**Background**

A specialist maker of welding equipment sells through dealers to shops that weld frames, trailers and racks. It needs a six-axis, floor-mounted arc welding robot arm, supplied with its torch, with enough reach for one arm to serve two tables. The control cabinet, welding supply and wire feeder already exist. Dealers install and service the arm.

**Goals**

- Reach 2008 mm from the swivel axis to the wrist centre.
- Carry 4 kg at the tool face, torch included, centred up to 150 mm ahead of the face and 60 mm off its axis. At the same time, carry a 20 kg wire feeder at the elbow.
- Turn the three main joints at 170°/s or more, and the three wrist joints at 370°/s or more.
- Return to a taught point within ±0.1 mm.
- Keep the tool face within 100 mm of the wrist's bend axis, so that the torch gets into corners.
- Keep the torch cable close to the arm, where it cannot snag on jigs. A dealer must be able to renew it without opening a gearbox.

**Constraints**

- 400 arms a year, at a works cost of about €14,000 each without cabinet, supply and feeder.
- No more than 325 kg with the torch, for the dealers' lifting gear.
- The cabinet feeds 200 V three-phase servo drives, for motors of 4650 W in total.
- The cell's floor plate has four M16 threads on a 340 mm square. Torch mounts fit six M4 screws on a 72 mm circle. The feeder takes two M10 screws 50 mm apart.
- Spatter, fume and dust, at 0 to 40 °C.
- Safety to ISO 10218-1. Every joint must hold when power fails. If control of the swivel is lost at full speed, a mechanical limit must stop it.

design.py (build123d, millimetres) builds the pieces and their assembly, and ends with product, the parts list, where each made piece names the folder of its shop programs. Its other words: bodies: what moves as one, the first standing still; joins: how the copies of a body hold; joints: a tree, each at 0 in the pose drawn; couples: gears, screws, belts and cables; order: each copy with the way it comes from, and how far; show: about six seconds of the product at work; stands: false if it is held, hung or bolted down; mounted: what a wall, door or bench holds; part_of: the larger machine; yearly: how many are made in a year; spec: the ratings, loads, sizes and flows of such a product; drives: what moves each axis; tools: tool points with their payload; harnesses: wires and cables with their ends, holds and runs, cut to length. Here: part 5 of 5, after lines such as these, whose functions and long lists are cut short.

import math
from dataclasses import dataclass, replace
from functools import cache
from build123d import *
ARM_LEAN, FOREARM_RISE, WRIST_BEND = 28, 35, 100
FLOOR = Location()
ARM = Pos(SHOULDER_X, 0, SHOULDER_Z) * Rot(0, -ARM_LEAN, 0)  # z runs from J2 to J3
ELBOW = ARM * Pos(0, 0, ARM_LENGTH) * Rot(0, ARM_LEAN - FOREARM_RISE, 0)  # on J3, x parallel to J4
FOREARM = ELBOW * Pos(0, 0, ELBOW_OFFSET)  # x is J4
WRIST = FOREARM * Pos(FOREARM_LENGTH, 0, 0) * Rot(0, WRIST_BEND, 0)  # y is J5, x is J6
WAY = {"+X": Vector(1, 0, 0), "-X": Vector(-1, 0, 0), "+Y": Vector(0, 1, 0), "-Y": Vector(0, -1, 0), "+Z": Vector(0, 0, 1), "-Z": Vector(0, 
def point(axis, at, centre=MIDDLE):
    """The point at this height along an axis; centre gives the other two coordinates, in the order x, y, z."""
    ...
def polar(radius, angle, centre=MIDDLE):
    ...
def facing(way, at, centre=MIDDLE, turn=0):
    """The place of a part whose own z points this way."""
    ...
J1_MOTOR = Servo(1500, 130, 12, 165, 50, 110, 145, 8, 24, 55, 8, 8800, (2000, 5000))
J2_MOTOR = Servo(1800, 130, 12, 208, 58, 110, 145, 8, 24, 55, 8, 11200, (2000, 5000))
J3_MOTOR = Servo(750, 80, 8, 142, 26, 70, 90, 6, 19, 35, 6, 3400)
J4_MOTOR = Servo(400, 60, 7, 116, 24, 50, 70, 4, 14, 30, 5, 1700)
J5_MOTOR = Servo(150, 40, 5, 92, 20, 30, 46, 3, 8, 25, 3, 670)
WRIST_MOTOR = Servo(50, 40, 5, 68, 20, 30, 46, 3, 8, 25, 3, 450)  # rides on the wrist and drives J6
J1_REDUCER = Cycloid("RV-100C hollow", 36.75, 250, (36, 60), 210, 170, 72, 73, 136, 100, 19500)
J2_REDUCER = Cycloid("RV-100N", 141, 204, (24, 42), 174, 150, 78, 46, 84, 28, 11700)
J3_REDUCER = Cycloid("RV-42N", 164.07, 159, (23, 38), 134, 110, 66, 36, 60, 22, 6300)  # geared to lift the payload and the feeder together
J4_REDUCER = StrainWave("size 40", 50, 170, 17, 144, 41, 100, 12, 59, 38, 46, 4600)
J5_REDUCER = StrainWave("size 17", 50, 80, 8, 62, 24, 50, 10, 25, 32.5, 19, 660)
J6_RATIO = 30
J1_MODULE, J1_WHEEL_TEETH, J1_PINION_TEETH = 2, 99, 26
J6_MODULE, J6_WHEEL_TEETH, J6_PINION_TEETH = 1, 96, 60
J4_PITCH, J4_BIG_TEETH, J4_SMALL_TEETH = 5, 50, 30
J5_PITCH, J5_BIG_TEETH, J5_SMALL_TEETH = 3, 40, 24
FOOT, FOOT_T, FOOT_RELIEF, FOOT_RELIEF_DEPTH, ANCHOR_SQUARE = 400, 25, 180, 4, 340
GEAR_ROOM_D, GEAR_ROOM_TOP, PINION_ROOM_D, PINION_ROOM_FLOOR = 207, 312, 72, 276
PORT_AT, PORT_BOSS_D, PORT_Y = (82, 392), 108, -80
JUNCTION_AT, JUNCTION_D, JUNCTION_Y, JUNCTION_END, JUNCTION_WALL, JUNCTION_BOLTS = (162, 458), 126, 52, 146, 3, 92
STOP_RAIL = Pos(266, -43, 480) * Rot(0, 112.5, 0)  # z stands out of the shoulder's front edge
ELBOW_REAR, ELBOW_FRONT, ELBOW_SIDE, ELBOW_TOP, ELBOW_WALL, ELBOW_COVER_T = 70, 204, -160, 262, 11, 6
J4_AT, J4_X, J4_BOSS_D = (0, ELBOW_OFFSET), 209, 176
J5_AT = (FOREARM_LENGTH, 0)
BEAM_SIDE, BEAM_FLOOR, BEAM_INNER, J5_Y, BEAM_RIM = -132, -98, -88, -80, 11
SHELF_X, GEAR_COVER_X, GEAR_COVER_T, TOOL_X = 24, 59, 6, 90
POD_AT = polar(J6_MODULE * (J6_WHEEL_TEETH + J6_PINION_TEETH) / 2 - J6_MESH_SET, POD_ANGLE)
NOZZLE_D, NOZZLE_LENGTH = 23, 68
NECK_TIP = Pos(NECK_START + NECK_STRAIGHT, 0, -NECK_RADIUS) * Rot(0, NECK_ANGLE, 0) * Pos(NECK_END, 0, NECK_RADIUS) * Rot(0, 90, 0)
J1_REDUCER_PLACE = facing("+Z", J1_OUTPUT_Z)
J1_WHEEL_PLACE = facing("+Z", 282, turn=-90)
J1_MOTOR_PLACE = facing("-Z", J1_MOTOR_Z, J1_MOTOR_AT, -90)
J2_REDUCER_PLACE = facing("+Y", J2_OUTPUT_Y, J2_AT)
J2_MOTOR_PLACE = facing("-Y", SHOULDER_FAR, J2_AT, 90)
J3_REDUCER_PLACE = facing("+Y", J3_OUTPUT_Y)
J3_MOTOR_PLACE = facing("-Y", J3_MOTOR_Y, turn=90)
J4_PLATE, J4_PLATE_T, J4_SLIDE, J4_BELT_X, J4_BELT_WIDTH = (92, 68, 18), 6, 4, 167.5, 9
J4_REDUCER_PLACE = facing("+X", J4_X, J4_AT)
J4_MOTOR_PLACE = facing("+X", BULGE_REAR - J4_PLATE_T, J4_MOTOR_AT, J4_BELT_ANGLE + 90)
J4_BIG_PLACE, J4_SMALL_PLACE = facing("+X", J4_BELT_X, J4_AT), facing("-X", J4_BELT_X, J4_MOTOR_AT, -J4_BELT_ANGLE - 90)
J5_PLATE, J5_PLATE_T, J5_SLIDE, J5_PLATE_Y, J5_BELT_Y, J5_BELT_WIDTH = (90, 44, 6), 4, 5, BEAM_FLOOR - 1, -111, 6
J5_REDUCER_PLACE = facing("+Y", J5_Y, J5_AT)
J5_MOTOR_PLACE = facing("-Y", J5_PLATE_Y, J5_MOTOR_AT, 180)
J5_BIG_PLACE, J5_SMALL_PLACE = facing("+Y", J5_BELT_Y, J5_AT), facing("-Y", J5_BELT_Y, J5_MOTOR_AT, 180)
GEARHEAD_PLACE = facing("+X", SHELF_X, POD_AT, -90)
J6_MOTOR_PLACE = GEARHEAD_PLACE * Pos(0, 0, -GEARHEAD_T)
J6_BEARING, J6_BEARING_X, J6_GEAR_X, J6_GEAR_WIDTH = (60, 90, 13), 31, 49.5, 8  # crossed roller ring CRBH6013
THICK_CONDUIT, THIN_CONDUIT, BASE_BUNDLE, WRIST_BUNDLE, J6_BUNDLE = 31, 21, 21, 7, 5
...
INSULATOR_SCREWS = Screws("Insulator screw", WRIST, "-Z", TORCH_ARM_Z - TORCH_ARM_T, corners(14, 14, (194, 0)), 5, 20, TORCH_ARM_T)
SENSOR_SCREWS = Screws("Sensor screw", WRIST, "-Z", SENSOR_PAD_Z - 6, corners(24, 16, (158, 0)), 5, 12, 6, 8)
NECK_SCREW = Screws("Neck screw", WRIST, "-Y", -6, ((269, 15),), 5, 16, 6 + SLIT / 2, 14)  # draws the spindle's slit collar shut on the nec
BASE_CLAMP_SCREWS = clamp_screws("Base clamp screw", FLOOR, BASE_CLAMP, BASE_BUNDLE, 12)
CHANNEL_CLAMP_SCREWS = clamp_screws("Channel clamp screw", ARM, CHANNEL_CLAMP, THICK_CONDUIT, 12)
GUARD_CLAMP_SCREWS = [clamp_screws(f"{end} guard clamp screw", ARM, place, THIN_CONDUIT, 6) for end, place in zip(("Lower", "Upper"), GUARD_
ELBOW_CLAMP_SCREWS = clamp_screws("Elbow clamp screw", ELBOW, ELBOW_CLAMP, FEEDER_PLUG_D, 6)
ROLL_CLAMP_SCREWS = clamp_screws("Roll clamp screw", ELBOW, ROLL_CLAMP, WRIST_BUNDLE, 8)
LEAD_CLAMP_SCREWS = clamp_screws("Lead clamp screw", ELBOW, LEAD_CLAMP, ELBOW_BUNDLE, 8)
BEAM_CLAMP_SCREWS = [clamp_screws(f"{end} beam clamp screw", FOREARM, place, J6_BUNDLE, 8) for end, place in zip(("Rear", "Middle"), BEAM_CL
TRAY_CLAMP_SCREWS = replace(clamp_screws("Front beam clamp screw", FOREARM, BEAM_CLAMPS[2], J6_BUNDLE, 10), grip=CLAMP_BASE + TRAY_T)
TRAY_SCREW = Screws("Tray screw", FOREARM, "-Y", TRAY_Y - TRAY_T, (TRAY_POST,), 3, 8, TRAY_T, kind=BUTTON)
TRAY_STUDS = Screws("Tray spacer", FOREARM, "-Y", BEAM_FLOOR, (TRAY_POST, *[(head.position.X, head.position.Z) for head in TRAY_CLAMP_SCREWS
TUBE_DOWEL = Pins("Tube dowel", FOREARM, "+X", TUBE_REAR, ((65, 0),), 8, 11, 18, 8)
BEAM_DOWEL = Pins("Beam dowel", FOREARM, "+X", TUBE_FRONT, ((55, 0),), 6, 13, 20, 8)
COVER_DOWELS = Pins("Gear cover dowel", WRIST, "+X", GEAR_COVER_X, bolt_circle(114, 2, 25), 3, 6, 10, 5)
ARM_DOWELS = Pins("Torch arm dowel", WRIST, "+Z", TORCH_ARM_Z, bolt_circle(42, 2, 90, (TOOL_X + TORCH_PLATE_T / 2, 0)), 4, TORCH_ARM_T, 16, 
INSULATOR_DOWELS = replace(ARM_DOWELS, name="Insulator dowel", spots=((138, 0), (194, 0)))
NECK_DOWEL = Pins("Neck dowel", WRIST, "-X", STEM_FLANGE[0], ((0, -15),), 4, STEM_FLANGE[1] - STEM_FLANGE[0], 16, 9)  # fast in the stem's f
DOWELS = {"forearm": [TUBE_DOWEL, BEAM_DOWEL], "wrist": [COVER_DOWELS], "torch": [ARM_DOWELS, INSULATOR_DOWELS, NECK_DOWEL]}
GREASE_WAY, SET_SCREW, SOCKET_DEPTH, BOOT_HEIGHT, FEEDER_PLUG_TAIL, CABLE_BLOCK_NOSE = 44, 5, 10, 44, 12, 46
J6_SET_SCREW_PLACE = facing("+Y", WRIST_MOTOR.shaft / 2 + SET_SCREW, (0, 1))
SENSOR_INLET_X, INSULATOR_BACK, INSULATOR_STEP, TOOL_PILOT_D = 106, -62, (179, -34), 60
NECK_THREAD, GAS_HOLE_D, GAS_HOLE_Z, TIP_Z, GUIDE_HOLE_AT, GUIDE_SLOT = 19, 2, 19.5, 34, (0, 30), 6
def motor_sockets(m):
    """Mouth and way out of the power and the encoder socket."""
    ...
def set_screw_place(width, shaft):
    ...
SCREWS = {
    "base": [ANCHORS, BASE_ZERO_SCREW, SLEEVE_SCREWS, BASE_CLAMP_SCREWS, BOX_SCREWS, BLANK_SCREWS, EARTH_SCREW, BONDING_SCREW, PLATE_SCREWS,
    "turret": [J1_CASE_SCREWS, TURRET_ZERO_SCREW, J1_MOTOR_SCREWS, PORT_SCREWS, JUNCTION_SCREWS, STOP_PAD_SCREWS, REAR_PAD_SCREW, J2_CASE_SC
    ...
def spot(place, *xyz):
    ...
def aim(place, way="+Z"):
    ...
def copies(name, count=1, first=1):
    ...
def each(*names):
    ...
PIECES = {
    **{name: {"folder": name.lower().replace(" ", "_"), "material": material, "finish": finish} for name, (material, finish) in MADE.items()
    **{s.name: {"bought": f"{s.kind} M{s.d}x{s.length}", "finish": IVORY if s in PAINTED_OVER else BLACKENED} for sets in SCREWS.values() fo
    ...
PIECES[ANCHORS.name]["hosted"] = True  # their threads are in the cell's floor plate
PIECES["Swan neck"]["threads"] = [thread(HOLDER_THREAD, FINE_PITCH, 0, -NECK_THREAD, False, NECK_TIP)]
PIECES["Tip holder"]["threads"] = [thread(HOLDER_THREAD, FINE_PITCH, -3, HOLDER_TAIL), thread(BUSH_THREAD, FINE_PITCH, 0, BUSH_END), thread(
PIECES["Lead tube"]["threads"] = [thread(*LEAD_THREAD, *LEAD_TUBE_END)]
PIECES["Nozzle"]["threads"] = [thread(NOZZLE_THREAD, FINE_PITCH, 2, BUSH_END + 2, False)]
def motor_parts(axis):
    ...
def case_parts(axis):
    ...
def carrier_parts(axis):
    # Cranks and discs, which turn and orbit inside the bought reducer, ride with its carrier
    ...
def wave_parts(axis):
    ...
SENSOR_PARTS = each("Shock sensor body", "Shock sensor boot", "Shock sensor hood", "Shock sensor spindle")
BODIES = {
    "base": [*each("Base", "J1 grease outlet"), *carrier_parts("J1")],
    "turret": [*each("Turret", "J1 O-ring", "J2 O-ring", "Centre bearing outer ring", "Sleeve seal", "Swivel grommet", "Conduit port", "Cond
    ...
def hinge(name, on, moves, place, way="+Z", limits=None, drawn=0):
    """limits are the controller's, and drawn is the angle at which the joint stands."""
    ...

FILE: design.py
# Past the controller's limits, J1's stop pin meets its lug at 170.9 degrees either way, J2's peg meets the lower front pad at -156 and the rear pad at 102,
# the elbow meets the arm's pads at -85.5 and 151, which are solid before the beam reaches the turret, and the wrist meets its bumper at both ends. J4 and J6 have no stop.
JOINTS = [
    hinge("J1", "base", "turret", J1_REDUCER_PLACE, limits=(-170, 170)),
    hinge("J2", "turret", "lower arm", J2_REDUCER_PLACE, "-Z", (-155, 100), ARM_LEAN),
    hinge("J3", "lower arm", "elbow", ELBOW * J3_REDUCER_PLACE, "-Z", (-85, 150), FOREARM_RISE - ARM_LEAN),
    hinge("J4", "elbow", "forearm", ELBOW * J4_REDUCER_PLACE, limits=(-155, 155)),
    hinge("J5", "forearm", "wrist", FOREARM * J5_REDUCER_PLACE, "-Z", (-45, 225), 90 - WRIST_BEND),
    hinge("J6", "wrist", "torch", WRIST * facing("+X", J6_BEARING_X), limits=(-205, 205)),
    *[hinge(name, on, name, place) for name, on, place in (
        ("centre gear", "turret", J1_WHEEL_PLACE), ("J1 rotor", "turret", J1_MOTOR_PLACE), ("J2 rotor", "turret", J2_MOTOR_PLACE), ("J3 rotor", "elbow", ELBOW * J3_MOTOR_PLACE),
        ("J4 input", "elbow", ELBOW * J4_REDUCER_PLACE), ("J4 rotor", "elbow", ELBOW * J4_MOTOR_PLACE), ("J5 input", "forearm", FOREARM * facing("-Y", J5_Y, J5_AT)),
        ("J5 rotor", "forearm", FOREARM * J5_MOTOR_PLACE), ("J6 pinion", "wrist", WRIST * GEARHEAD_PLACE), ("J6 rotor", "wrist", WRIST * J6_MOTOR_PLACE))]]


def couple(follows, drive, ratio, *between_pieces, **how):
    return {"follows": follows, "drive": drive, "ratio": ratio, "between": each(*between_pieces), **how}


COUPLES = [
    couple("centre gear", "J1", J1_REDUCER.ratio, "J1 input gear", "J1 reducer crank", unit=True),
    couple("J1 rotor", "centre gear", J1_WHEEL_TEETH / J1_PINION_TEETH, "J1 pinion", "Centre gear"),
    couple("J2 rotor", "J2", J2_REDUCER.ratio, "J2 input gear", "J2 reducer crank", unit=True),
    couple("J3 rotor", "J3", -J3_REDUCER.ratio, "J3 input gear", "J3 reducer crank", unit=True),
    couple("J4 input", "J4", J4_REDUCER.ratio + 1, "J4 wave generator", "J4 circular spline", unit=True),
    couple("J4 rotor", "J4 input", J4_BIG_TEETH / J4_SMALL_TEETH, "J4 motor pulley", "J4 driven pulley", belt="J4 belt-1"),
    couple("J5 input", "J5", J5_REDUCER.ratio + 1, "J5 wave generator", "J5 circular spline", unit=True),
    couple("J5 rotor", "J5 input", J5_BIG_TEETH / J5_SMALL_TEETH, "J5 motor pulley", "J5 driven pulley", belt="J5 belt-1"),
    couple("J6 pinion", "J6", -J6_WHEEL_TEETH / J6_PINION_TEETH, "J6 pinion", "Ring gear"),
    couple("J6 rotor", "J6 pinion", -J6_RATIO, "J6 wave generator", "J6 gearhead output", unit=True)]

# Rated and peak torque at the joint in N m, the lesser of what motor and reducer give, and speed in degrees a second.
# At these speeds the motors turn 4550, 4700, 5470, 5950, 5950 and 4800 times a minute.
# The sealed units of J4 and J5 drag with 1.36 and 0.27 N m of the 2.12 and 0.80 that their belts bring; the rest gives 33 and 23 N m at the joints.
DRIVES = [{"joint": joint, "by": each(f"{motor} motor stator", f"{motor} motor rotor"), "rated": rated, "peak": peak, "speed": speed, "brake": True}
          for joint, motor, rated, peak, speed in (("J1", "J1", 850, 2450, 195), ("J2", "J2", 1000, 2500, 200), ("J3", "J3", 330, 990, 200),
                                                   ("J4", "J4", 30, 90, 420), ("J5", "J5", 14, 34, 420), ("J6", "Wrist", 3.5, 7.2, 600))]

# The neck's stem is silver-brazed to the conductor by torch, in a jig that sets its dowel hole in the plane of the bend.
JOINS = [[*each(a, b), how] for a, b, how in (
    ("Rating plate", "Connector box", "glue"), ("Centre bearing inner ring", "Centre gear", "press"), ("Sleeve seal", "Turret", "press"),
    ("Swivel grommet", "Turret", "press"), ("Cable guide", "Wrist beam", "press"),
    ("Torch cable grommet", "Elbow housing", "press"), ("Motor lead grommet", "Elbow housing", "press"),
    ("Flange seal", "Gear cover", "press"), ("Tool dowel", "Tool flange", "press"), ("Feeder plug", "Elbow clamp", "clamp"),
    ("Neck stem", "Swan neck", "solder"), ("Neck stem", "Shock sensor spindle", "clamp"),
    ("Sensor cover", "Shock sensor body", "press"), ("Neck cover", "Neck jacket", "press"), ("Neck clip", "Neck cover", "press"))]
JOINS += [[dowel, f"{host}-1", "press"] for pins, host in ((TUBE_DOWEL, "Roll flange"), (BEAM_DOWEL, "Forearm tube"), (COVER_DOWELS, "Wrist body"), (ARM_DOWELS, "Torch arm"),
                                                           (INSULATOR_DOWELS, "Torch arm"), (NECK_DOWEL, "Neck stem")) for dowel in copies(pins.name, len(pins.spots))]


# ---------------------------------------------------------------- order of assembly
def put(names, place=None, way="+Z", travel=60):
    names = [names if names[0] == "@" or names[-1].isdigit() else f"{names}-1"] if isinstance(names, str) else names
    return {"put": names, **({"from": aim(place, way), "travel": travel} if place else {})}


def put_by(name, place, *moves):
    """Several straight moves, given from the piece's place outward."""
    return {"put": [name], "path": [[travel * v for v in aim(place, way)] for way, travel in moves]}


def drive(screws, travel=0):
    return put(copies(screws.name, len(screws.spots)), screws.link * screws.heads()[0], travel=travel or screws.length + screws.sink + 15)


def press_in(pins):
    return put(copies(pins.name, len(pins.spots)), pins.link * pins.mouths()[0], travel=pins.length + 10)


def fasten(names, screws, travel=60, reach=0):
    """Puts a piece on from the side its screws come from, and drives them."""
    return [put(names, screws.link * screws.heads()[0], travel=travel), drive(screws, reach)]


def with_sleeves(names, screws):
    return fasten(names, screws, screws.grip + screws.sink + 15)


def drive_beside(screws, lift=70):
    """Screws that lie between two flanges of the forearm come in from above and below."""
    return [put_by(f"{screws.name}-{k}", screws.link, (screws.way, screws.length + 3), ("+Z", math.copysign(lift, z))) for k, (_, z) in enumerate(screws.spots, 1)]


def group(name, *steps):
    return {"group": name, "steps": list(steps)}


def with_pulley(pulley, number, place, width, shaft, way):
    return [put(pulley, place, way), put(f"Hub set screw-{number}", place * set_screw_place(width, shaft), travel=40)]


def sealed_reducer(axis, place, *more):
    return group(f"{axis} reducer", put([*case_parts(axis), *carrier_parts(axis), *more]), put(f"{axis} O-ring", place))


# The arm is built on a stand, and anchored last. The two belts are endless: each is looped over its driven pulley, and takes the motor's pulley while the motor is slid in
# The neck's jacket slides on from the tip's end, for which it needs 1.5 of its 1.85 mm of air; the rubber cover follows from the stem's end and is pushed up the bend, out of the heat.
# The stem is then brazed on behind its ring; once it is cold, the cover is drawn back and its clip closed, and the tip holder clamps the stack.
ORDER = [
    put("Base"), drive(BASE_ZERO_SCREW), drive(J1_VENT),
    group("swivel", put("Turret"), put("Stop pin", FLOOR, "-Z"), drive(J1_STOP_SCREW), put("Sleeve seal", FLOOR, "-Z", 110),
          group("J1 reducer", put([*case_parts("J1"), *carrier_parts("J1"), "J1 input gear-1"]), put("J1 O-ring", FLOOR), *fasten("Centre gear", J1_WHEEL_SCREWS),
                put(each("Centre bearing outer ring", "Centre bearing inner ring"), FLOOR)),
          *fasten("@J1 reducer", J1_CASE_SCREWS, 100)),
    put("@swivel", FLOOR, travel=80), drive(J1_CARRIER_SCREWS),
    group("sleeve", put("Cable sleeve"), put("Sleeve O-ring", FLOOR, travel=170)), *fasten("@sleeve", SLEEVE_SCREWS, 340),
    drive(TURRET_ZERO_SCREW), put(copies("Grease nipple", 2), FLOOR),
    put(copies("Stop pad", 2), STOP_RAIL), *with_sleeves(copies("Pad sleeve", 2), STOP_PAD_SCREWS), put("Stop pad-4", REAR_PAD_PLACE), *with_sleeves("Pad sleeve-4", REAR_PAD_SCREW),
    group("J1 motor", put(motor_parts("J1")), put("Large motor O-ring-1", J1_MOTOR_PLACE), put("J1 pinion", J1_MOTOR_PLACE), *fasten("J1 pinion washer", J1_PINION_SCREW)), *fasten("@J1 motor", J1_MOTOR_SCREWS, 450),
    sealed_reducer("J2", J2_REDUCER_PLACE), *fasten("@J2 reducer", J2_CASE_SCREWS),
    group("J2 motor", put(motor_parts("J2")), put("Large motor O-ring-2", J2_MOTOR_PLACE), *fasten("J2 input gear", J2_INPUT_SCREW)), *fasten("@J2 motor", J2_MOTOR_SCREWS, 120),
    *fasten("Lower arm", J2_DOWEL_SCREWS), drive(J2_CARRIER_SCREWS), drive(HUB_PLUGS), drive(HEAD_PLUGS), put("Stop pad-3", ARM * ARM_PAD_PLACE), *with_sleeves("Pad sleeve-3", ARM_PAD_SCREW),
    put("Stop pad-5", ARM * BACK_PAD_PLACE), *with_sleeves("Pad sleeve-5", BACK_PAD_SCREW), put("Grease outlet plug-1", ARM * J2_VENT.on, "-X"), put("Grease outlet plug-2", ARM, "-X"),
    group("elbow", put("Elbow housing"), put("Grease nipple-3", ELBOW, "-X"), put("Grease outlet plug-3", ELBOW, "-Z"), put("Torch cable grommet", ELBOW, "-X"),
          group("boot", put("Conduit boot"), put(copies("Boot sleeve", 4), ELBOW * BOOT_PLACE)), put("@boot", ELBOW, "-Y", 140), drive(BOOT_SCREWS),
          sealed_reducer("J3", ELBOW * J3_REDUCER_PLACE), *fasten("@J3 reducer", J3_CASE_SCREWS, 160)),
    put("@elbow", ARM, "+Y", 100), drive(J3_CARRIER_SCREWS),
    group("J3 motor", put(motor_parts("J3")), put("J3 motor O-ring", ELBOW * J3_MOTOR_PLACE), *fasten("J3 input gear", J3_INPUT_SCREW)), *fasten("@J3 motor", J3_MOTOR_SCREWS, 280, 220),
    group("box", put("Connector box"), put("Rating plate", BOX_SIDE, "-Y"), drive(BONDING_SCREW, 100), *fasten("Blanking plate", BLANK_SCREWS)),
    *fasten("@box", BOX_SCREWS, reach=110), put(copies("Side fitting", 2), BOX_SIDE, "-Y"), drive(EARTH_SCREW),
    *fasten("Feeder bracket", BRACKET_SCREWS), put("Torch cable block", ELBOW, "+Y"), drive(BLOCK_SCREWS), *fasten("Gas valve", VALVE_SCREWS, reach=80),
    # The finished main harness goes in here by the turret's open port window: one branch down the cable sleeve, one out at the junction; both conduits stay outside.
    # The split swivel grommet closes round it under the base and is pushed up the sleeve; the port's halves, the clamps and the other grommets close round it in place.
    put("Swivel grommet", FLOOR, "-Z", 360), put("Conduit port", FLOOR, "-Y"), put("Conduit port cap", FLOOR, "-Y"), *with_sleeves(copies("Port sleeve", 4), PORT_SCREWS),
    *fasten("Base clamp", BASE_CLAMP_SCREWS, 110), *fasten("Channel clamp", CHANNEL_CLAMP_SCREWS), *fasten("Lead clamp", LEAD_CLAMP_SCREWS, 170, 170), put("Motor lead grommet", ELBOW, "-X"),
    *fasten("Junction cover", JUNCTION_SCREWS, reach=120), put("Junction grommet", FLOOR, "+Y"),
    group("panel", put("Connector plate"), *fasten(each("Power socket", "Encoder socket", "Feeder socket"), SOCKET_SCREWS), drive(SPACER_STUDS), *fasten("Battery board", BOARD_SCREWS)),
    *fasten("@panel", PLATE_SCREWS),
    group("J4 unit", put(wave_parts("J4")), *fasten("J4 driven pulley", J4_PULLEY_SCREWS)), *fasten("@J4 unit", J4_UNIT_SCREWS, 110), {"put": ["J4 belt-1"], "in_place": "wound"},
    group("J4 motor", put("J4 motor plate"), *fasten(motor_parts("J4"), J4_MOTOR_SCREWS, reach=160), *with_pulley("J4 motor pulley", 1, ELBOW * J4_SMALL_PLACE, J4_BELT_WIDTH, J4_MOTOR.shaft, "-Z")),
    put_by("@J4 motor", ELBOW, ("-X", 40), ("+Y", 160)), drive(J4_PLATE_SCREWS), *fasten("Belt hatch", BELT_HATCH_SCREWS),
    put("Guide tube", FOREARM, "+X", 140), *fasten("Roll flange", ROLL_SCREWS), press_in(TUBE_DOWEL), put("Forearm tube", FOREARM, "+X"), *drive_beside(TUBE_SCREWS), press_in(BEAM_DOWEL),
    group("beam", put("Wrist beam"), *fasten(each("Wrist bumper", "Bumper core"), BUMPER_SCREW),
          group("J5 unit", put(wave_parts("J5")), *with_pulley("J5 driven pulley", 2, FOREARM * J5_BIG_PLACE, J5_BELT_WIDTH, J5_REDUCER.shaft_d, "-Z")), *fasten("@J5 unit", J5_UNIT_SCREWS),
          group("J5 motor", put("J5 motor plate"), *fasten(motor_parts("J5"), J5_MOTOR_SCREWS, reach=130), *with_pulley("J5 motor pulley", 3, FOREARM * J5_SMALL_PLACE, J5_BELT_WIDTH, J5_MOTOR.shaft, "+Z")),
          put("@J5 motor", FOREARM, "-Y", 160), {"put": ["J5 belt-1"], "in_place": "wound"}, drive(J5_PLATE_SCREWS),
          group("wrist", put("Wrist body"), press_in(COVER_DOWELS), drive(LEG_PLUG),
                group("J6 bearing", put("Twist hub"), put(each("J6 bearing outer ring", "J6 bearing inner ring"), WRIST, "+X")),
                put("@J6 bearing", WRIST, "+X"), *fasten("Bearing retainer", RETAINER_SCREWS),
                put(each("J6 gearhead case", "J6 gearhead output"), WRIST, "-X", 110),
                group("J6 motor", put(motor_parts("Wrist")), put("J6 wave generator", WRIST, "+X"), put("Hub set screw-4", WRIST * GEARHEAD_PLACE * J6_SET_SCREW_PLACE, travel=40)),
                put("@J6 motor", WRIST, "-X", 90), put("J6 pinion", WRIST, "+X"), *fasten("J6 pinion washer", J6_PINION_SCREW), put("Ring gear", WRIST, "+X"),
                # The mesh is set here, in the open, with a dial gauge on the ring gear, and the gearhead is then clamped.
                drive(MESH_SCREW), drive(GEARHEAD_SCREWS, 140),
                group("gear cover", put("Gear cover"), put("Flange seal", WRIST, "+X")), *fasten("@gear cover", GEAR_COVER_SCREWS),
                group("tool flange", put("Tool flange"), put("Tool dowel", WRIST, "+X")), *fasten("@tool flange", FLANGE_SCREWS), drive(J6_GREASE_PLUG)),
          *fasten("@wrist", J5_OUTPUT_SCREWS), put("Lead tube", WRIST, "-Y", 100), put("Lead tube nut", WRIST, "+Y", 30), drive(TRAY_STUDS, 50), *fasten("Lead tray", TRAY_SCREW),
          group("lead pipe", put("Lead pipe"), put("Lead grommet-1", WRIST * LEG_GLAND, travel=20), put("Lead grommet-2", WRIST * POD_GLAND, travel=20)), put("@lead pipe", WRIST, "-X", 130),
          # The wrist harness is laid here, on the bench; its tail is pulled through the forearm as the beam goes on.
          *[step for k, screws in enumerate([*BEAM_CLAMP_SCREWS, TRAY_CLAMP_SCREWS], 1) for step in fasten(f"Beam clamp-{k}", screws)],
          put("Cable guide", FOREARM, "-X"), *fasten("Spatter guard", SPATTER_SCREWS, 110)),
    *fasten("@beam", BEAM_LOWER_SCREWS), drive(BEAM_UPPER_SCREWS), put("Roll clamp", ELBOW, "-Y", 130), drive(ROLL_CLAMP_SCREWS),
    *fasten("Cable guard", GUARD_SCREWS), *fasten("Conduit clamp-1", GUARD_CLAMP_SCREWS[0]), *fasten("Conduit clamp-2", GUARD_CLAMP_SCREWS[1]), *fasten("Elbow cover", ELBOW_COVER_SCREWS),
    group("feeder plug", put("Feeder plug"), put("Elbow clamp", ELBOW * FEEDER_PLUG_PLACE, "-Z")), *fasten("@feeder plug", ELBOW_CLAMP_SCREWS),
    *fasten("Bay cover", BAY_COVER_SCREWS), *fasten("Belt cover", BELT_COVER_SCREWS), put("Leg cover", WRIST, "+Y", 130),
    put_by("Link bracket-1", WRIST, ("+Y", 8.3), ("-Z", 15), ("-X", 110)), drive(LINK_SCREW),
    *fasten("Pod cover", POD_SCREWS, 130), drive(LINK_POD_SCREW), put_by("Link nut-1", WRIST, ("-Z", 10), ("-X", 120)),
    drive(LEG_COVER_SCREWS), put("Wrist liner", WRIST, "+X", 80), *fasten("Torch plate", TORCH_PLATE_SCREWS), *fasten("Tube cover", TUBE_COVER_SCREWS),
    group("torch arm", put("Torch arm"), press_in(ARM_DOWELS), press_in(INSULATOR_DOWELS)),
    group("sensor", put(SENSOR_PARTS), put("Sensor cover", WRIST, "-X", 80), *fasten("Torch insulator", SENSOR_SCREWS), *fasten("@torch arm", INSULATOR_SCREWS)),
    put_by("@sensor", WRIST, ("-Z", ARM_DOWELS.proud + 1), ("+X", 60)), drive(TORCH_ARM_SCREWS),
    group("neck", put("Swan neck"), *[{"put": [copy], "along": "Swan neck-1"} for copy in each("Neck sleeving", "Neck jacket")],
          group("neck cover", put("Neck cover"), put("Neck clip", WRIST, "+X")), put("@neck cover", WRIST, "-X"),
          put("Neck ring-1", WRIST, "-X"), put("Neck stem", WRIST, "-X"), press_in(NECK_DOWEL),
          *[put(name, WRIST * NECK_TIP, travel=80) for name in ("Neck ring-2", "Tip holder", "Contact tip", "Nozzle bush", "Nozzle")],
          put("Neck O-ring", WRIST, "-X"), {"put": ["Neck liner-1"], "in_place": "threaded"}),
    put("@neck", WRIST, "+X"), drive(NECK_SCREW),
    *[put_by(f"{ANCHORS.name}-{k}", FLOOR, ("+Z", 60), ("+Y", math.copysign(150, y))) for k, (_, y) in enumerate(ANCHORS.spots, 1)]]


# ---------------------------------------------------------------- wiring
# Rails, all from the cabinet, which fuses each of them, and whose stop circuit cuts the drives and drops the brakes:
#   200 V three-phase from six servo amplifiers, at the power socket: 12.5, 15, 4.3, 2.6, 1.6 and 0.6 A, three times that for seconds.
#   24 V from six brake outputs, at the power socket: 3.2 A in all.
#   5 V for the encoders, 0.6 A, and the 24 V shock sensor input, 10 mA, at the encoder socket; 3.6 V from the board's cell when the cabinet is off.
#   42 V for the wire feeder, 4 A, and 24 V for the gas valve, 0.3 A, at the feeder socket.
# J1 and J2: amplifier, brake output and encoder input by the main harness, out through the junction cover.
# J3 and J4: the same, up the thick conduit and out through the elbow's rear wall.
# J5 and J6: the same, to a pair of plugs in the elbow, and on by the wrist harness through J4 and J5.
# Shock sensor: its input by the board, the main harness, the torch cable block and two cores of the torch cable.
# Each encoder's screen runs unbroken from its plug over the board to the encoder socket, and is earthed in the cabinet.
# Shielding gas: from the box's side fitting by a hose in the main harness to the gas valve, and through it into the torch cable block.
# Gas valve: the welding supply's output, which times pre-flow and post-flow, by the feeder socket and the main harness, up the thick conduit.
# The feeder is sold apart: it takes the thin conduit's plug, and its wire conduit and welding lead go into the back of the torch cable block.
ENCODER_LINES = ("+5V", "0V", "E{}_DATA+", "E{}_DATA-", "BAT", "0V", "SCREEN")
ENCODER_COLOURS = ("red", "black", "blue", "violet", "orange", "grey", "green")
ENCODER_AMPS = (0.1, 0.1, 0.02, 0.02, 0.001, 0.001, 0)
SHOCK_LINES = ("SHOCK_24V", "SHOCK_IN")
LINK_LINES = ("+5V", "+5V", "0V", "0V", *[line.format(axis) for axis in range(1, 7) for line in ENCODER_LINES[2:4]], *SHOCK_LINES, "BAT_SENSE", "0V", "SCREEN", "SCREEN")
FEEDER_LINES = [("FEED+", "AWG16 PTFE red", 4), ("FEED-", "AWG16 PTFE black", 4),
                *[(f"FEED_{line}", f"AWG24 PTFE {colour}", 0.05) for line, colour in zip(("5V", "0V", "A", "B"), ENCODER_COLOURS)]]
VALVE_LINES = [("VALVE+", "AWG24 PTFE flex yellow", 0.3), ("VALVE-", "AWG24 PTFE flex brown", 0.3)]
# Gauge and current of each motor's phases, and of its brake.
MOTOR_LEADS = {1: (14, 12.5, 22, 0.9), 2: (12, 15, 22, 0.9), 3: (18, 4.3, 22, 0.42), 4: (22, 2.6, 22, 0.36), 5: (24, 1.6, 26, 0.3), 6: (26, 0.6, 26, 0.3)}
# Contacts of U, V, W, earth and the brake in the motors' round 5 + PE plugs: the leading contact, which is bonded to the shell, is the third in M23 and the last in M17 and M12.
MOTOR_CONTACTS = {**dict.fromkeys(("m1", "m2"), (1, 2, 6, 3, 4, 5)), **dict.fromkeys(("m3", "m4"), (1, 2, 3, 6, 4, 5))}
# A three-pole M8 plug has the contacts 1, 3 and 4 (IEC 61076-2-104); a valve's four-pole one takes 24 V on 4 and 0 V on 3 (ISO 20401).
SHOCK_CONTACTS, VALVE_CONTACTS = (1, 3), (4, 3)


def motor_wires(axis, start, first, finish, last=1):
    gauge, amps, brake_gauge, brake_amps = MOTOR_LEADS[axis]
    lines = [*[(f"M{axis}_{phase}", gauge, colour, amps) for phase, colour in zip("UVW", ("red", "white", "black"))], ("PE", gauge, "green-yellow", 0),
             (f"BRAKE{axis}+", brake_gauge, "yellow", brake_amps), (f"BRAKE{axis}-", brake_gauge, "brown", brake_amps)]
    contacts = MOTOR_CONTACTS.get(finish, range(last, last + len(lines)))
    return [[line, f"{start}.{first + k}", f"{finish}.{contacts[k]}", f"AWG{size} PTFE flex {colour}", load] for k, (line, size, colour, load) in enumerate(lines)]


def encoder_cores(axis, first=1, last=1):
    return [[line.format(axis), str(first + k), str(last + k), colour, amps] for k, (line, colour, amps) in enumerate(zip(ENCODER_LINES, ENCODER_COLOURS, ENCODER_AMPS))]


def encoder_cable(axis, finish, last=1):
    return {"kind": "6x0.14 screened robot cable", "d": 5, "from": f"b{axis}", "to": finish, "cores": encoder_cores(axis, 1, last)}

def encoder_wires(axis, start, first, finish):
    """A wrist encoder's supply and backup lines."""
    return [[line, f"{start}.{a}", f"{finish}.{b}", f"AWG26 PTFE flex {colour}", amps] for line, a, b, colour, amps in encoder_cores(axis, first) if line in ("+5V", "0V", "BAT")]


def data_pair(axis, start, first, finish):
    return {"kind": "2x0.08 screened twisted robot cable", "d": 2.2, "from": start, "to": finish,
            "cores": [core for core in encoder_cores(axis, first) if "DATA" in core[0] or core[0] == "SCREEN"]}


def lead_end(on, by, place, **more):
    return {"on": on, "by": by, "at": spot(place), "out": aim(place), "row": aim(place, "+X"), **more}


def socket_back(name, centre, columns, rows, pitch):
    """The crimp contacts behind a socket of the connector plate."""
    place = facing("+X", PLATE_SCREWS.at + SOCKET_DEPTH, centre)
    pins = {str(k): spot(place * pin) for k, pin in enumerate(GridLocations(pitch, pitch, columns, rows).local_locations, 1)}
    return lead_end(f"{name}-1", "ferrule", place, pins=pins)


def board_plug(number):
    return {"board": "Battery board-1", "ref": f"J{number}", "keyed": "numbered sleeves and stepped lengths"}


def socket_place(mouth, way):
    return Plane(mouth, x_dir=Vector(way).cross(WAY["+Z"]), z_dir=way).location


def motor_plugs(axis, housing, m, place, kinds, **more):
    return {f"{role}{axis}": lead_end(housing, kind, place * socket_place(*socket), keyed=f"sleeve marked J{axis}", **more) for role, kind, socket in zip("me", kinds, motor_sockets(m))}


def hold(place, way="+Z", **how):
    return {"at": spot(place), "along": aim(place, way), **how}


def saddle(name, place, bundle):
    return hold(place * Pos(0, 0, CLAMP_BASE + bundle / 2), "+Y", by=name, after=name)


def run(start, length, finish, link=FLOOR, *points, **how):
    via = [start, length, *[p if isinstance(p, list) else spot(link, *p) for p in points], finish]
    return {"via": via, **how} if how else via


THICK, THIN = "conduit 23", "conduit 15"
WRIST_PLUGS = {"wrist power": ("Mini-Fit 2x6", facing("+Y", -120, (167, 245))), "wrist signal": ("Micro-Fit 2x7", facing("+Y", -120, (138, 246)))}
MAIN_HARNESS = {
    "name": "Main", "after": "Gas valve screw-1",
    "ends": {"power": socket_back("Power socket", SOCKETS[0], 10, 4, 6), "user": socket_back("Feeder socket", USER_SOCKET_AT, 4, 3, 4),
             "earth": lead_end("Bonding screw-1", "ring M5", facing("-Z", BONDING_SCREW.spots[0][1], (BOX_SCREWS.at, BONDING_SCREW.spots[0][0]), 180)),
             "gas": lead_end("Side fitting-1", "fitting", SIDE_FITTINGS.heads()[0] * facing("-Z", -16)),
             **{f"b{number}": board_plug(number) for number in (1, 2, 3, 4, 5, 6, 8)},
             **motor_plugs(1, "J1 motor housing-1", J1_MOTOR, J1_MOTOR_PLACE, ("M23 6", "M17 7"), after="Junction grommet-1"),
             **motor_plugs(2, "J2 motor housing-1", J2_MOTOR, J2_MOTOR_PLACE, ("M23 6", "M17 7"), after="Junction grommet-1"),
             **motor_plugs(3, "J3 motor housing-1", J3_MOTOR, ELBOW * J3_MOTOR_PLACE, ("M17 6", "M12 8")),
             **motor_plugs(4, "J4 motor housing-1", J4_MOTOR, ELBOW * J4_MOTOR_PLACE, ("M12 power 6", "M12 8"), exit=aim(ELBOW, "-X"), after="J4 plate screw-1"),
             **{name: lead_end("Elbow housing-1", kind, ELBOW * place, mates=f"Wrist.{name}", fitted_in_place=True) for name, (kind, place) in WRIST_PLUGS.items()},
             "shock": lead_end("Torch cable block-1", "M8 3", ELBOW * CABLE_BLOCK_PLACE * facing("+Y", -BRACKET_Y, (0, -20))),
             **{name: lead_end("Gas valve-1", kind, ELBOW * VALVE_PLACE * VALVE_PORTS * facing("+X", VALVE_REACH, (0, height)))
                for name, kind, height in (("torch gas", "fitting", VALVE_INLET), ("valve", "M8 4", VALVE_SOCKET))},
             "feeder": lead_end("Feeder plug-1", "mould", ELBOW * FEEDER_PLUG_PLACE * facing("-Z", 40))},
    "holds": {"base": saddle("Base clamp-1", BASE_CLAMP, BASE_BUNDLE), "swivel": hold(Pos(0, 0, GEAR_ROOM_TOP + 35), by="Swivel grommet-1", after="Swivel grommet-1"),
              "shoulder": hold(Pos(22, 4, 405), (1, 0, 0.8)), "junction": hold(facing("+Y", JUNCTION_END - 1.5, JUNCTION_AT), by="Junction grommet-1", after="Junction grommet-1"),
              "motors": hold(Pos(160, 190, 458), "+Y"),
              "thick port": hold(facing("-Y", PORT_Y - PORT_HEIGHT / 2, PORT_AT) * Pos(*PORT_THICK), by="Conduit port-1", after="Conduit port cap-1"),
              "thin port": hold(facing("-Y", PORT_Y - PORT_HEIGHT / 2, PORT_AT) * Pos(*PORT_THIN), by="Conduit port-1", after="Conduit port cap-1"),
              "channel": saddle("Channel clamp-1", ARM * CHANNEL_CLAMP, THICK_CONDUIT),
              **{f"guard {k}": saddle(f"Conduit clamp-{k}", ARM * place, THIN_CONDUIT) for k, place in enumerate(GUARD_CLAMPS, 1)},
              "plug": hold(ELBOW * FEEDER_PLUG_PLACE, by="Feeder plug-1"),
              "boot": hold(ELBOW * BOOT_PLACE * Pos(0, -35, BOOT_HEIGHT / 2), "+Y", by="Conduit boot-1"),
              "elbow": hold(ELBOW * BOOT_PLACE * Pos(0, 2, -40)), "lead": saddle("Lead clamp-1", ELBOW * LEAD_CLAMP, ELBOW_BUNDLE),
              "rear wall": hold(ELBOW * facing("-X", ELBOW_REAR + ELBOW_WALL / 2, MOTOR_LEAD_AT), by="Motor lead grommet-1", after="Motor lead grommet-1"),
              "elbow motors": hold(ELBOW * facing("-X", 0, MOTOR_LEAD_AT))},
    # The leads of the connector plate lie in the box in service loops: the plate comes 200 out and lies face down before the box, to be wired or to have its cell changed.
    "runs": [run("power", 380, "base", FLOOR, (-218, 25, 52), (-210, 70, 80), (-214, 62, 132), (-228, 15, 138), (-222, -12, 105), (-180, -4, 86), cover="ties"),
             run("user", 390, "base", FLOOR, (-235, 80, 110), (-240, 82, 160), (-225, 78, 190), (-206, 80, 160), (-200, 70, 115), (-165, 30, 92), cover="ties"),
             *[run(f"b{number}", 378 + 7 * number, "base", FLOOR, (-215, -45, 190), (-222, -80, 160), (-215, -66, 122), (-175, -30, 102)) for number in (1, 2, 3, 4, 5, 6, 8)],
             run("earth", 165, "base", FLOOR, (-192, 55, 115), (-170, 22, 86)), run("gas", 180, "base"),
             run("base", 490, "swivel", FLOOR, (-60, 0, 62), (0, 0, 45), (25, 0, 100), (0, 0, 200)),  # unbound, so that each lead twists by itself
             run("swivel", 67, "shoulder"),
             run("shoulder", 275, "junction", FLOOR, (90, 0, 440), (150, 30, 452), (162, 90, 458), cover="ties"),
             run("junction", 46, "motors", cover="sleeve"),
             run("motors", 125, "m1", FLOOR, (168, 222, 460), (172, 220, 482), cover="sleeve"),
             run("motors", 320, "e1", FLOOR, (130, 235, 445), (88, 200, 450), (86, 130, 510), (92, 70, 529)),
             run("motors", 385, "m2", FLOOR, (120, 245, 465), (50, 245, 520), (20, 215, 620), (35, 185, 672), cover="sleeve"),
             run("motors", 235, "e2", FLOOR, (130, 250, 465), (75, 262, 490), (70, 230, 518)),
             run("shoulder", 165, "thick port", FLOOR, (62, 0, 420), (94, -40, 400), cover="ties"),
             run("shoulder", 135, "thin port", FLOOR, (50, -10, 418), (61, -50, 398), cover="ties"),
             run("thick port", 540, "channel", FLOOR, (100, -180, 400), (100, -235, 470), (100, -220, 570), (90, -165, 690), cover=THICK),
             run("channel", 690, "boot", ARM, (-45, -142, 520), (-35, -152, 610), (10, -205, 720), (60, -190, 800), cover=THICK),
             run("thin port", 625, "guard 1", FLOOR, (50, -200, 385), (20, -285, 430), (15, -280, 520), (40, -215, 680), cover=THIN),
             run("guard 1", 296, "guard 2", cover=THIN),
             run("guard 2", 435, "plug", ARM, (-50, -225, 600), (-45, -280, 680), (10, -245, 770), (45, -195, 835), cover=THIN),
             run("plug", 40, "feeder"),
             run("boot", 88, "elbow", cover="ties"),
             run("elbow", 150, "wrist power", ELBOW, (150, -62, 185), (168, -75, 235)), run("elbow", 145, "wrist signal", ELBOW, (140, -62, 185), (142, -78, 235)),
             run("elbow", 125, "lead", ELBOW, (130, -62, 185), (112, -42, 214), cover="ties"),
             run("lead", 150, "rear wall", ELBOW, (113, 32, 213), (120, 52, 188), (104, 51, 168), cover="ties"),
             run("rear wall", 77, "elbow motors", cover="sleeve"),
             run("elbow motors", 300, "m3", ELBOW, (-60, 80, 180), (-55, 150, 185), (5, 190, 140), cover="sleeve"),
             run("elbow motors", 295, "e3", ELBOW, (-65, 75, 170), (-70, 145, 165), (-22, 190, 120)),
             run("elbow motors", 170, "m4", ELBOW, (-45, 70, 158), (-48, 115, 135), cover="sleeve"),
             run("elbow motors", 210, "e4", ELBOW, (-52, 70, 150), (-55, 130, 118)),
             run("elbow motors", 245, "shock", ELBOW, (-90, 70, 155), (-175, 85, 138), cover="sleeve"),
             run("elbow motors", 152, "torch gas"), run("elbow motors", 130, "valve", cover="sleeve")],
    "wires": [*[wire for axis in (1, 2, 3, 4) for wire in motor_wires(axis, "power", 6 * axis - 5, f"m{axis}")],
              *motor_wires(5, "power", 25, "wrist power"), *motor_wires(6, "power", 31, "wrist power", 7),
              ["PE", "power.40", "earth.1", "AWG12 PTFE green-yellow"],
              *[[line, f"b8.{k}", f"shock.{SHOCK_CONTACTS[k - 1]}", f"AWG24 PTFE {colour}", 0.01] for k, (line, colour) in enumerate(zip(SHOCK_LINES, ("brown", "blue")), 1)],
              *[[line, f"user.{k}", f"feeder.{k}", size, amps] for k, (line, size, amps) in enumerate(FEEDER_LINES, 1)],
              *[[line, f"user.{len(FEEDER_LINES) + k}", f"valve.{VALVE_CONTACTS[k - 1]}", size, amps] for k, (line, size, amps) in enumerate(VALVE_LINES, 1)]],
    "cables": [*[encoder_cable(axis, f"e{axis}") for axis in (1, 2, 3, 4)], encoder_cable(5, "wrist signal"), encoder_cable(6, "wrist signal", 8),
               {"kind": "PU hose 6x4", "d": 6, "from": "gas", "to": "torch gas"}]}

LINK_HARNESS = {
    "name": "Encoder link", "after": "Board screw-1",
    "ends": {"socket": socket_back("Encoder socket", SOCKETS[1], 7, 6, 5), "board": board_plug(7)},
    "runs": [run("socket", 110, "board", FLOOR, (-222, -26, 122), (-222, -46, 156), cover="twisted")],
    "wires": [[line, f"socket.{k}", f"board.{k}", f"AWG26 PTFE {'blue' if k % 2 else 'white'}", 0.3 if k < 5 else 0.02] for k, line in enumerate(LINK_LINES, 1)]}

# The J5 motor comes with its leads; their plugs lie at the window behind the bay cover.
J5_PLUGS = {"J5 power": ("Micro-Fit 2x3", facing("+X", 720, (-76, 39))), "J5 signal": ("DF11 2x4", facing("+X", 720, (-76, 68)))}
J5_LEADS = [{
    "name": f"{name} lead", "after": "J5 plate screw-1",
    "ends": {"motor": lead_end("J5 motor housing-1", "lead", FOREARM * J5_MOTOR_PLACE * socket_place(*socket), pitch=1.2),
             "plug": lead_end("Wrist beam-1", kind, FOREARM * place, mates=f"Wrist.{name}")},
    "runs": [run("motor", 115, "plug", FOREARM, (736, -18, place.position.Z), (748, -55, place.position.Z), cover="twisted")], **lines}
    for (name, (kind, place)), socket, lines in zip(J5_PLUGS.items(), motor_sockets(J5_MOTOR), (
        {"wires": motor_wires(5, "plug", 1, "motor")}, {"wires": encoder_wires(5, "plug", 1, "motor"), "cables": [data_pair(5, "plug", 1, "motor")]}))]

# The J6 lead's coil has 1.4 turns at one end of J5's range and 2.15 at the other.
COIL_Y = (TRAY_Y - TRAY_T + BEAM_SIDE) / 2
COIL = [tuple(point("Y", COIL_Y, polar(radius, 45 * k - 90, J5_AT))) for k, radius in enumerate((35, 35, 35, 35, 35, 34, 33, 31, 29, 28, 26, 23))]
DRUM_TIE = LEAD_TUBE_PLACE * Rot(0, 0, TIE_ANGLE) * Pos((DRUM_D + J6_BUNDLE) / 2, 0, COIL_Y - LEAD_TUBE_PLACE.position.Y)
THROUGH_TUBE = [spot(WRIST * LEAD_TUBE_PLACE, *p) for p in ((-14, 13, -68), (-3, 13, -67), (3, 5, -62), (2, -1, -52), (0, 0, -20), (1, -2, 8), (-2, 3, 19), (-8, 12, 22))]
THROUGH_PIPE = [spot(WRIST * PIPE_PLACE, 0, *p) for p in ((0, PIPE_LEGS[0] + PIPE_END), *[polar(PIPE_RADIUS, angle, (PIPE_RADIUS, PIPE_RADIUS)) for angle in (180, 210, 240, 270)], (PIPE_LEGS[1] + PIPE_END, 0))]
WRIST_HARNESS = {
    "name": "Wrist", "after": "@lead pipe",
    "ends": {**{name: lead_end("Elbow housing-1", kind, ELBOW * place * Rot(180, 0, 0), mates=f"Main.{name}", after="Roll clamp-1") for name, (kind, place) in WRIST_PLUGS.items()},
             **{name: lead_end("Wrist beam-1", kind, FOREARM * place * Rot(180, 0, 0), mates=f"{name} lead.plug") for name, (kind, place) in J5_PLUGS.items()},
             **motor_plugs(6, "Wrist motor housing-1", WRIST_MOTOR, WRIST * J6_MOTOR_PLACE, ("Micro-Fit 2x3", "DF11 2x4"), fitted_in_place=True)},
    "holds": {"roll": saddle("Roll clamp-1", ELBOW * ROLL_CLAMP, WRIST_BUNDLE), "guide": hold(FOREARM * CABLE_GUIDE_PLACE * Pos(*GUIDE_HOLE_AT, 6), by="Cable guide-1", after="Cable guide-1"),
              "bay": hold(FOREARM * Pos(698, -10, 46), (1, -0.3, 0.4)),
              **{f"beam {k}": saddle(f"Beam clamp-{k}", FOREARM * place, J6_BUNDLE) for k, place in enumerate(BEAM_CLAMPS, 1)},
              "drum": hold(WRIST * DRUM_TIE, "+Y", tie="Lead tube-1"),
              "pod": hold(WRIST * Pos(-23, POD_AT[0], POD_AT[1] - 32), "-X")},
    "runs": [run("wrist power", 170, "roll", ELBOW, (155, -148, 232), (120, -145, 200), (92, -118, 172), cover="braid"),
             run("wrist signal", 148, "roll", ELBOW, (130, -143, 232), (108, -138, 200), (92, -112, 174), cover="twisted"),
             run("roll", 640, "guide", FOREARM, (92, -40, 3), (115, -12, 4), (260, -12, 4), (450, -18, 28), cover="braid"),
             run("guide", 48, "bay", cover="braid"), run("bay", 88, "J5 power", FOREARM, (704, -32, 42), (695, -58, 39), cover="twisted"),
             run("bay", 98, "J5 signal", FOREARM, (708, -30, 64), (696, -58, 68), cover="twisted"),
             run("bay", 248, "beam 1", FOREARM, (718, -45, 54), (708, -92, 56), (716, -108, 72), (745, -106, 83), (805, -103, 84), cover="braid"),
             run("beam 1", 73, "beam 2", cover="braid"),
             run("beam 2", 93, "beam 3", cover="braid"),
             run("beam 3", 402, "drum", FOREARM, *COIL, cover="sleeve"),
             run("drum", 317, "pod", WRIST, *THROUGH_TUBE, *THROUGH_PIPE, (16, 20, -100), (0, 32, -102), cover="sleeve"),
             run("pod", 50, "m6", WRIST, (-50, 38, -107)), run("pod", 61, "e6", WRIST, (-50, 26, -105), cover="twisted")],
    "wires": [*motor_wires(5, "wrist power", 1, "J5 power"), *motor_wires(6, "wrist power", 7, "m6"),
              *encoder_wires(5, "wrist signal", 1, "J5 signal"), *encoder_wires(6, "wrist signal", 8, "e6")],
    "cables": [data_pair(5, "wrist signal", 1, "J5 signal"), data_pair(6, "wrist signal", 8, "e6")]}

# The torch cable is a torsion cable, fast at both ends: it takes the twist of J4 and J6 along its length, and is renewed as a wearing part.
# Its loose spatter sleeve, 19 across, is tied to it at both ends and renewed with it; d is that of the cable alone.
TORCH_HARNESS = {
    "name": "Torch cable", "after": "Torch plate screw-1",
    "ends": {"block": lead_end("Torch cable block-1", "fitting", ELBOW * facing("+X", CABLE_BLOCK_PLACE.position.X + CABLE_BLOCK_NOSE, J4_AT)),
             "sensor": lead_end("Shock sensor boot-1", "fitting", WRIST * facing("-X", SENSOR_INLET_X))},
    "runs": [run("block", 1490, "sensor", FOREARM, (75, 0, 0), (200, 5, -2), (655, 0, 0), (800, 0, 5), (900, 0, 40), (1010, 0, 80), (1075, 0, 55), spot(WRIST, 24, 0, 0))],
    "cables": [{"kind": "torsion-rated torch power robot cable 350 A with wire liner, gas passage and two sensor cores, in a loose sleeve of silicone-coated glass cloth", "d": TORCH_CABLE, "from": "block", "to": "sensor"}]}

HARNESSES = [MAIN_HARNESS, LINK_HARNESS, *J5_LEADS, WRIST_HARNESS, TORCH_HARNESS]

product = {
    "name": "Long-reach arc welding robot",
    "yearly": 400,
    "pieces": PIECES,
    "bodies": {body: [*members, *[copy for s in SCREWS.get(body, []) + DOWELS.get(body, []) for copy in copies(s.name, len(s.spots))]] for body, members in BODIES.items()},
    "joins": JOINS,
    "joints": JOINTS,
    "couples": COUPLES,
    "drives": DRIVES,
    "tools": [{"on": "Tool flange-1", "at": spot(WRIST, TOOL_X, 0, 0), "payload_kg": 4}],
    "harnesses": HARNESSES,
    "order": ORDER,
    "show": [{"move": {"J1": -35, "J2": -45, "J3": -12, "J4": 35, "J5": 50, "J6": -60}, "seconds": 1.4},
             {"move": {"J1": -10, "J2": -38, "J3": -21, "J4": 0, "J5": 55, "J6": 0}, "seconds": 1.2, "steady": True},
             {"move": {"J1": 15, "J2": -45, "J3": -12, "J4": -35, "J5": 50, "J6": 60}, "seconds": 1.2, "steady": True},
             {"move": {"J1": 80, "J2": -15, "J3": 5, "J4": -80, "J5": 110, "J6": 170}, "seconds": 1.2},
             {"move": {"J1": 0, "J2": 0, "J3": 0, "J4": 0, "J5": 0, "J6": 0}, "seconds": 1.3}],
    "stands": False,
    "mounted": ["Base-1"],
    "part_of": "arc welding cell, to whose floor plate it is bolted",
    "spec": {"grams": 280000, "volts": 200, "watts": 4650, "mates": [["Base-1", f"holes {ANCHOR_SQUARE}"], ["Tool flange-1", "PCD 72"]],
             "flows": [{"of": "shielding gas", "bar": 0.1, "in": spot(WRIST, SENSOR_INLET_X + 2, 0, 0), "out": spot(WRIST * NECK_TIP, 6, 0, NOZZLE_LENGTH - 2), "bore": 1.5}]},
}
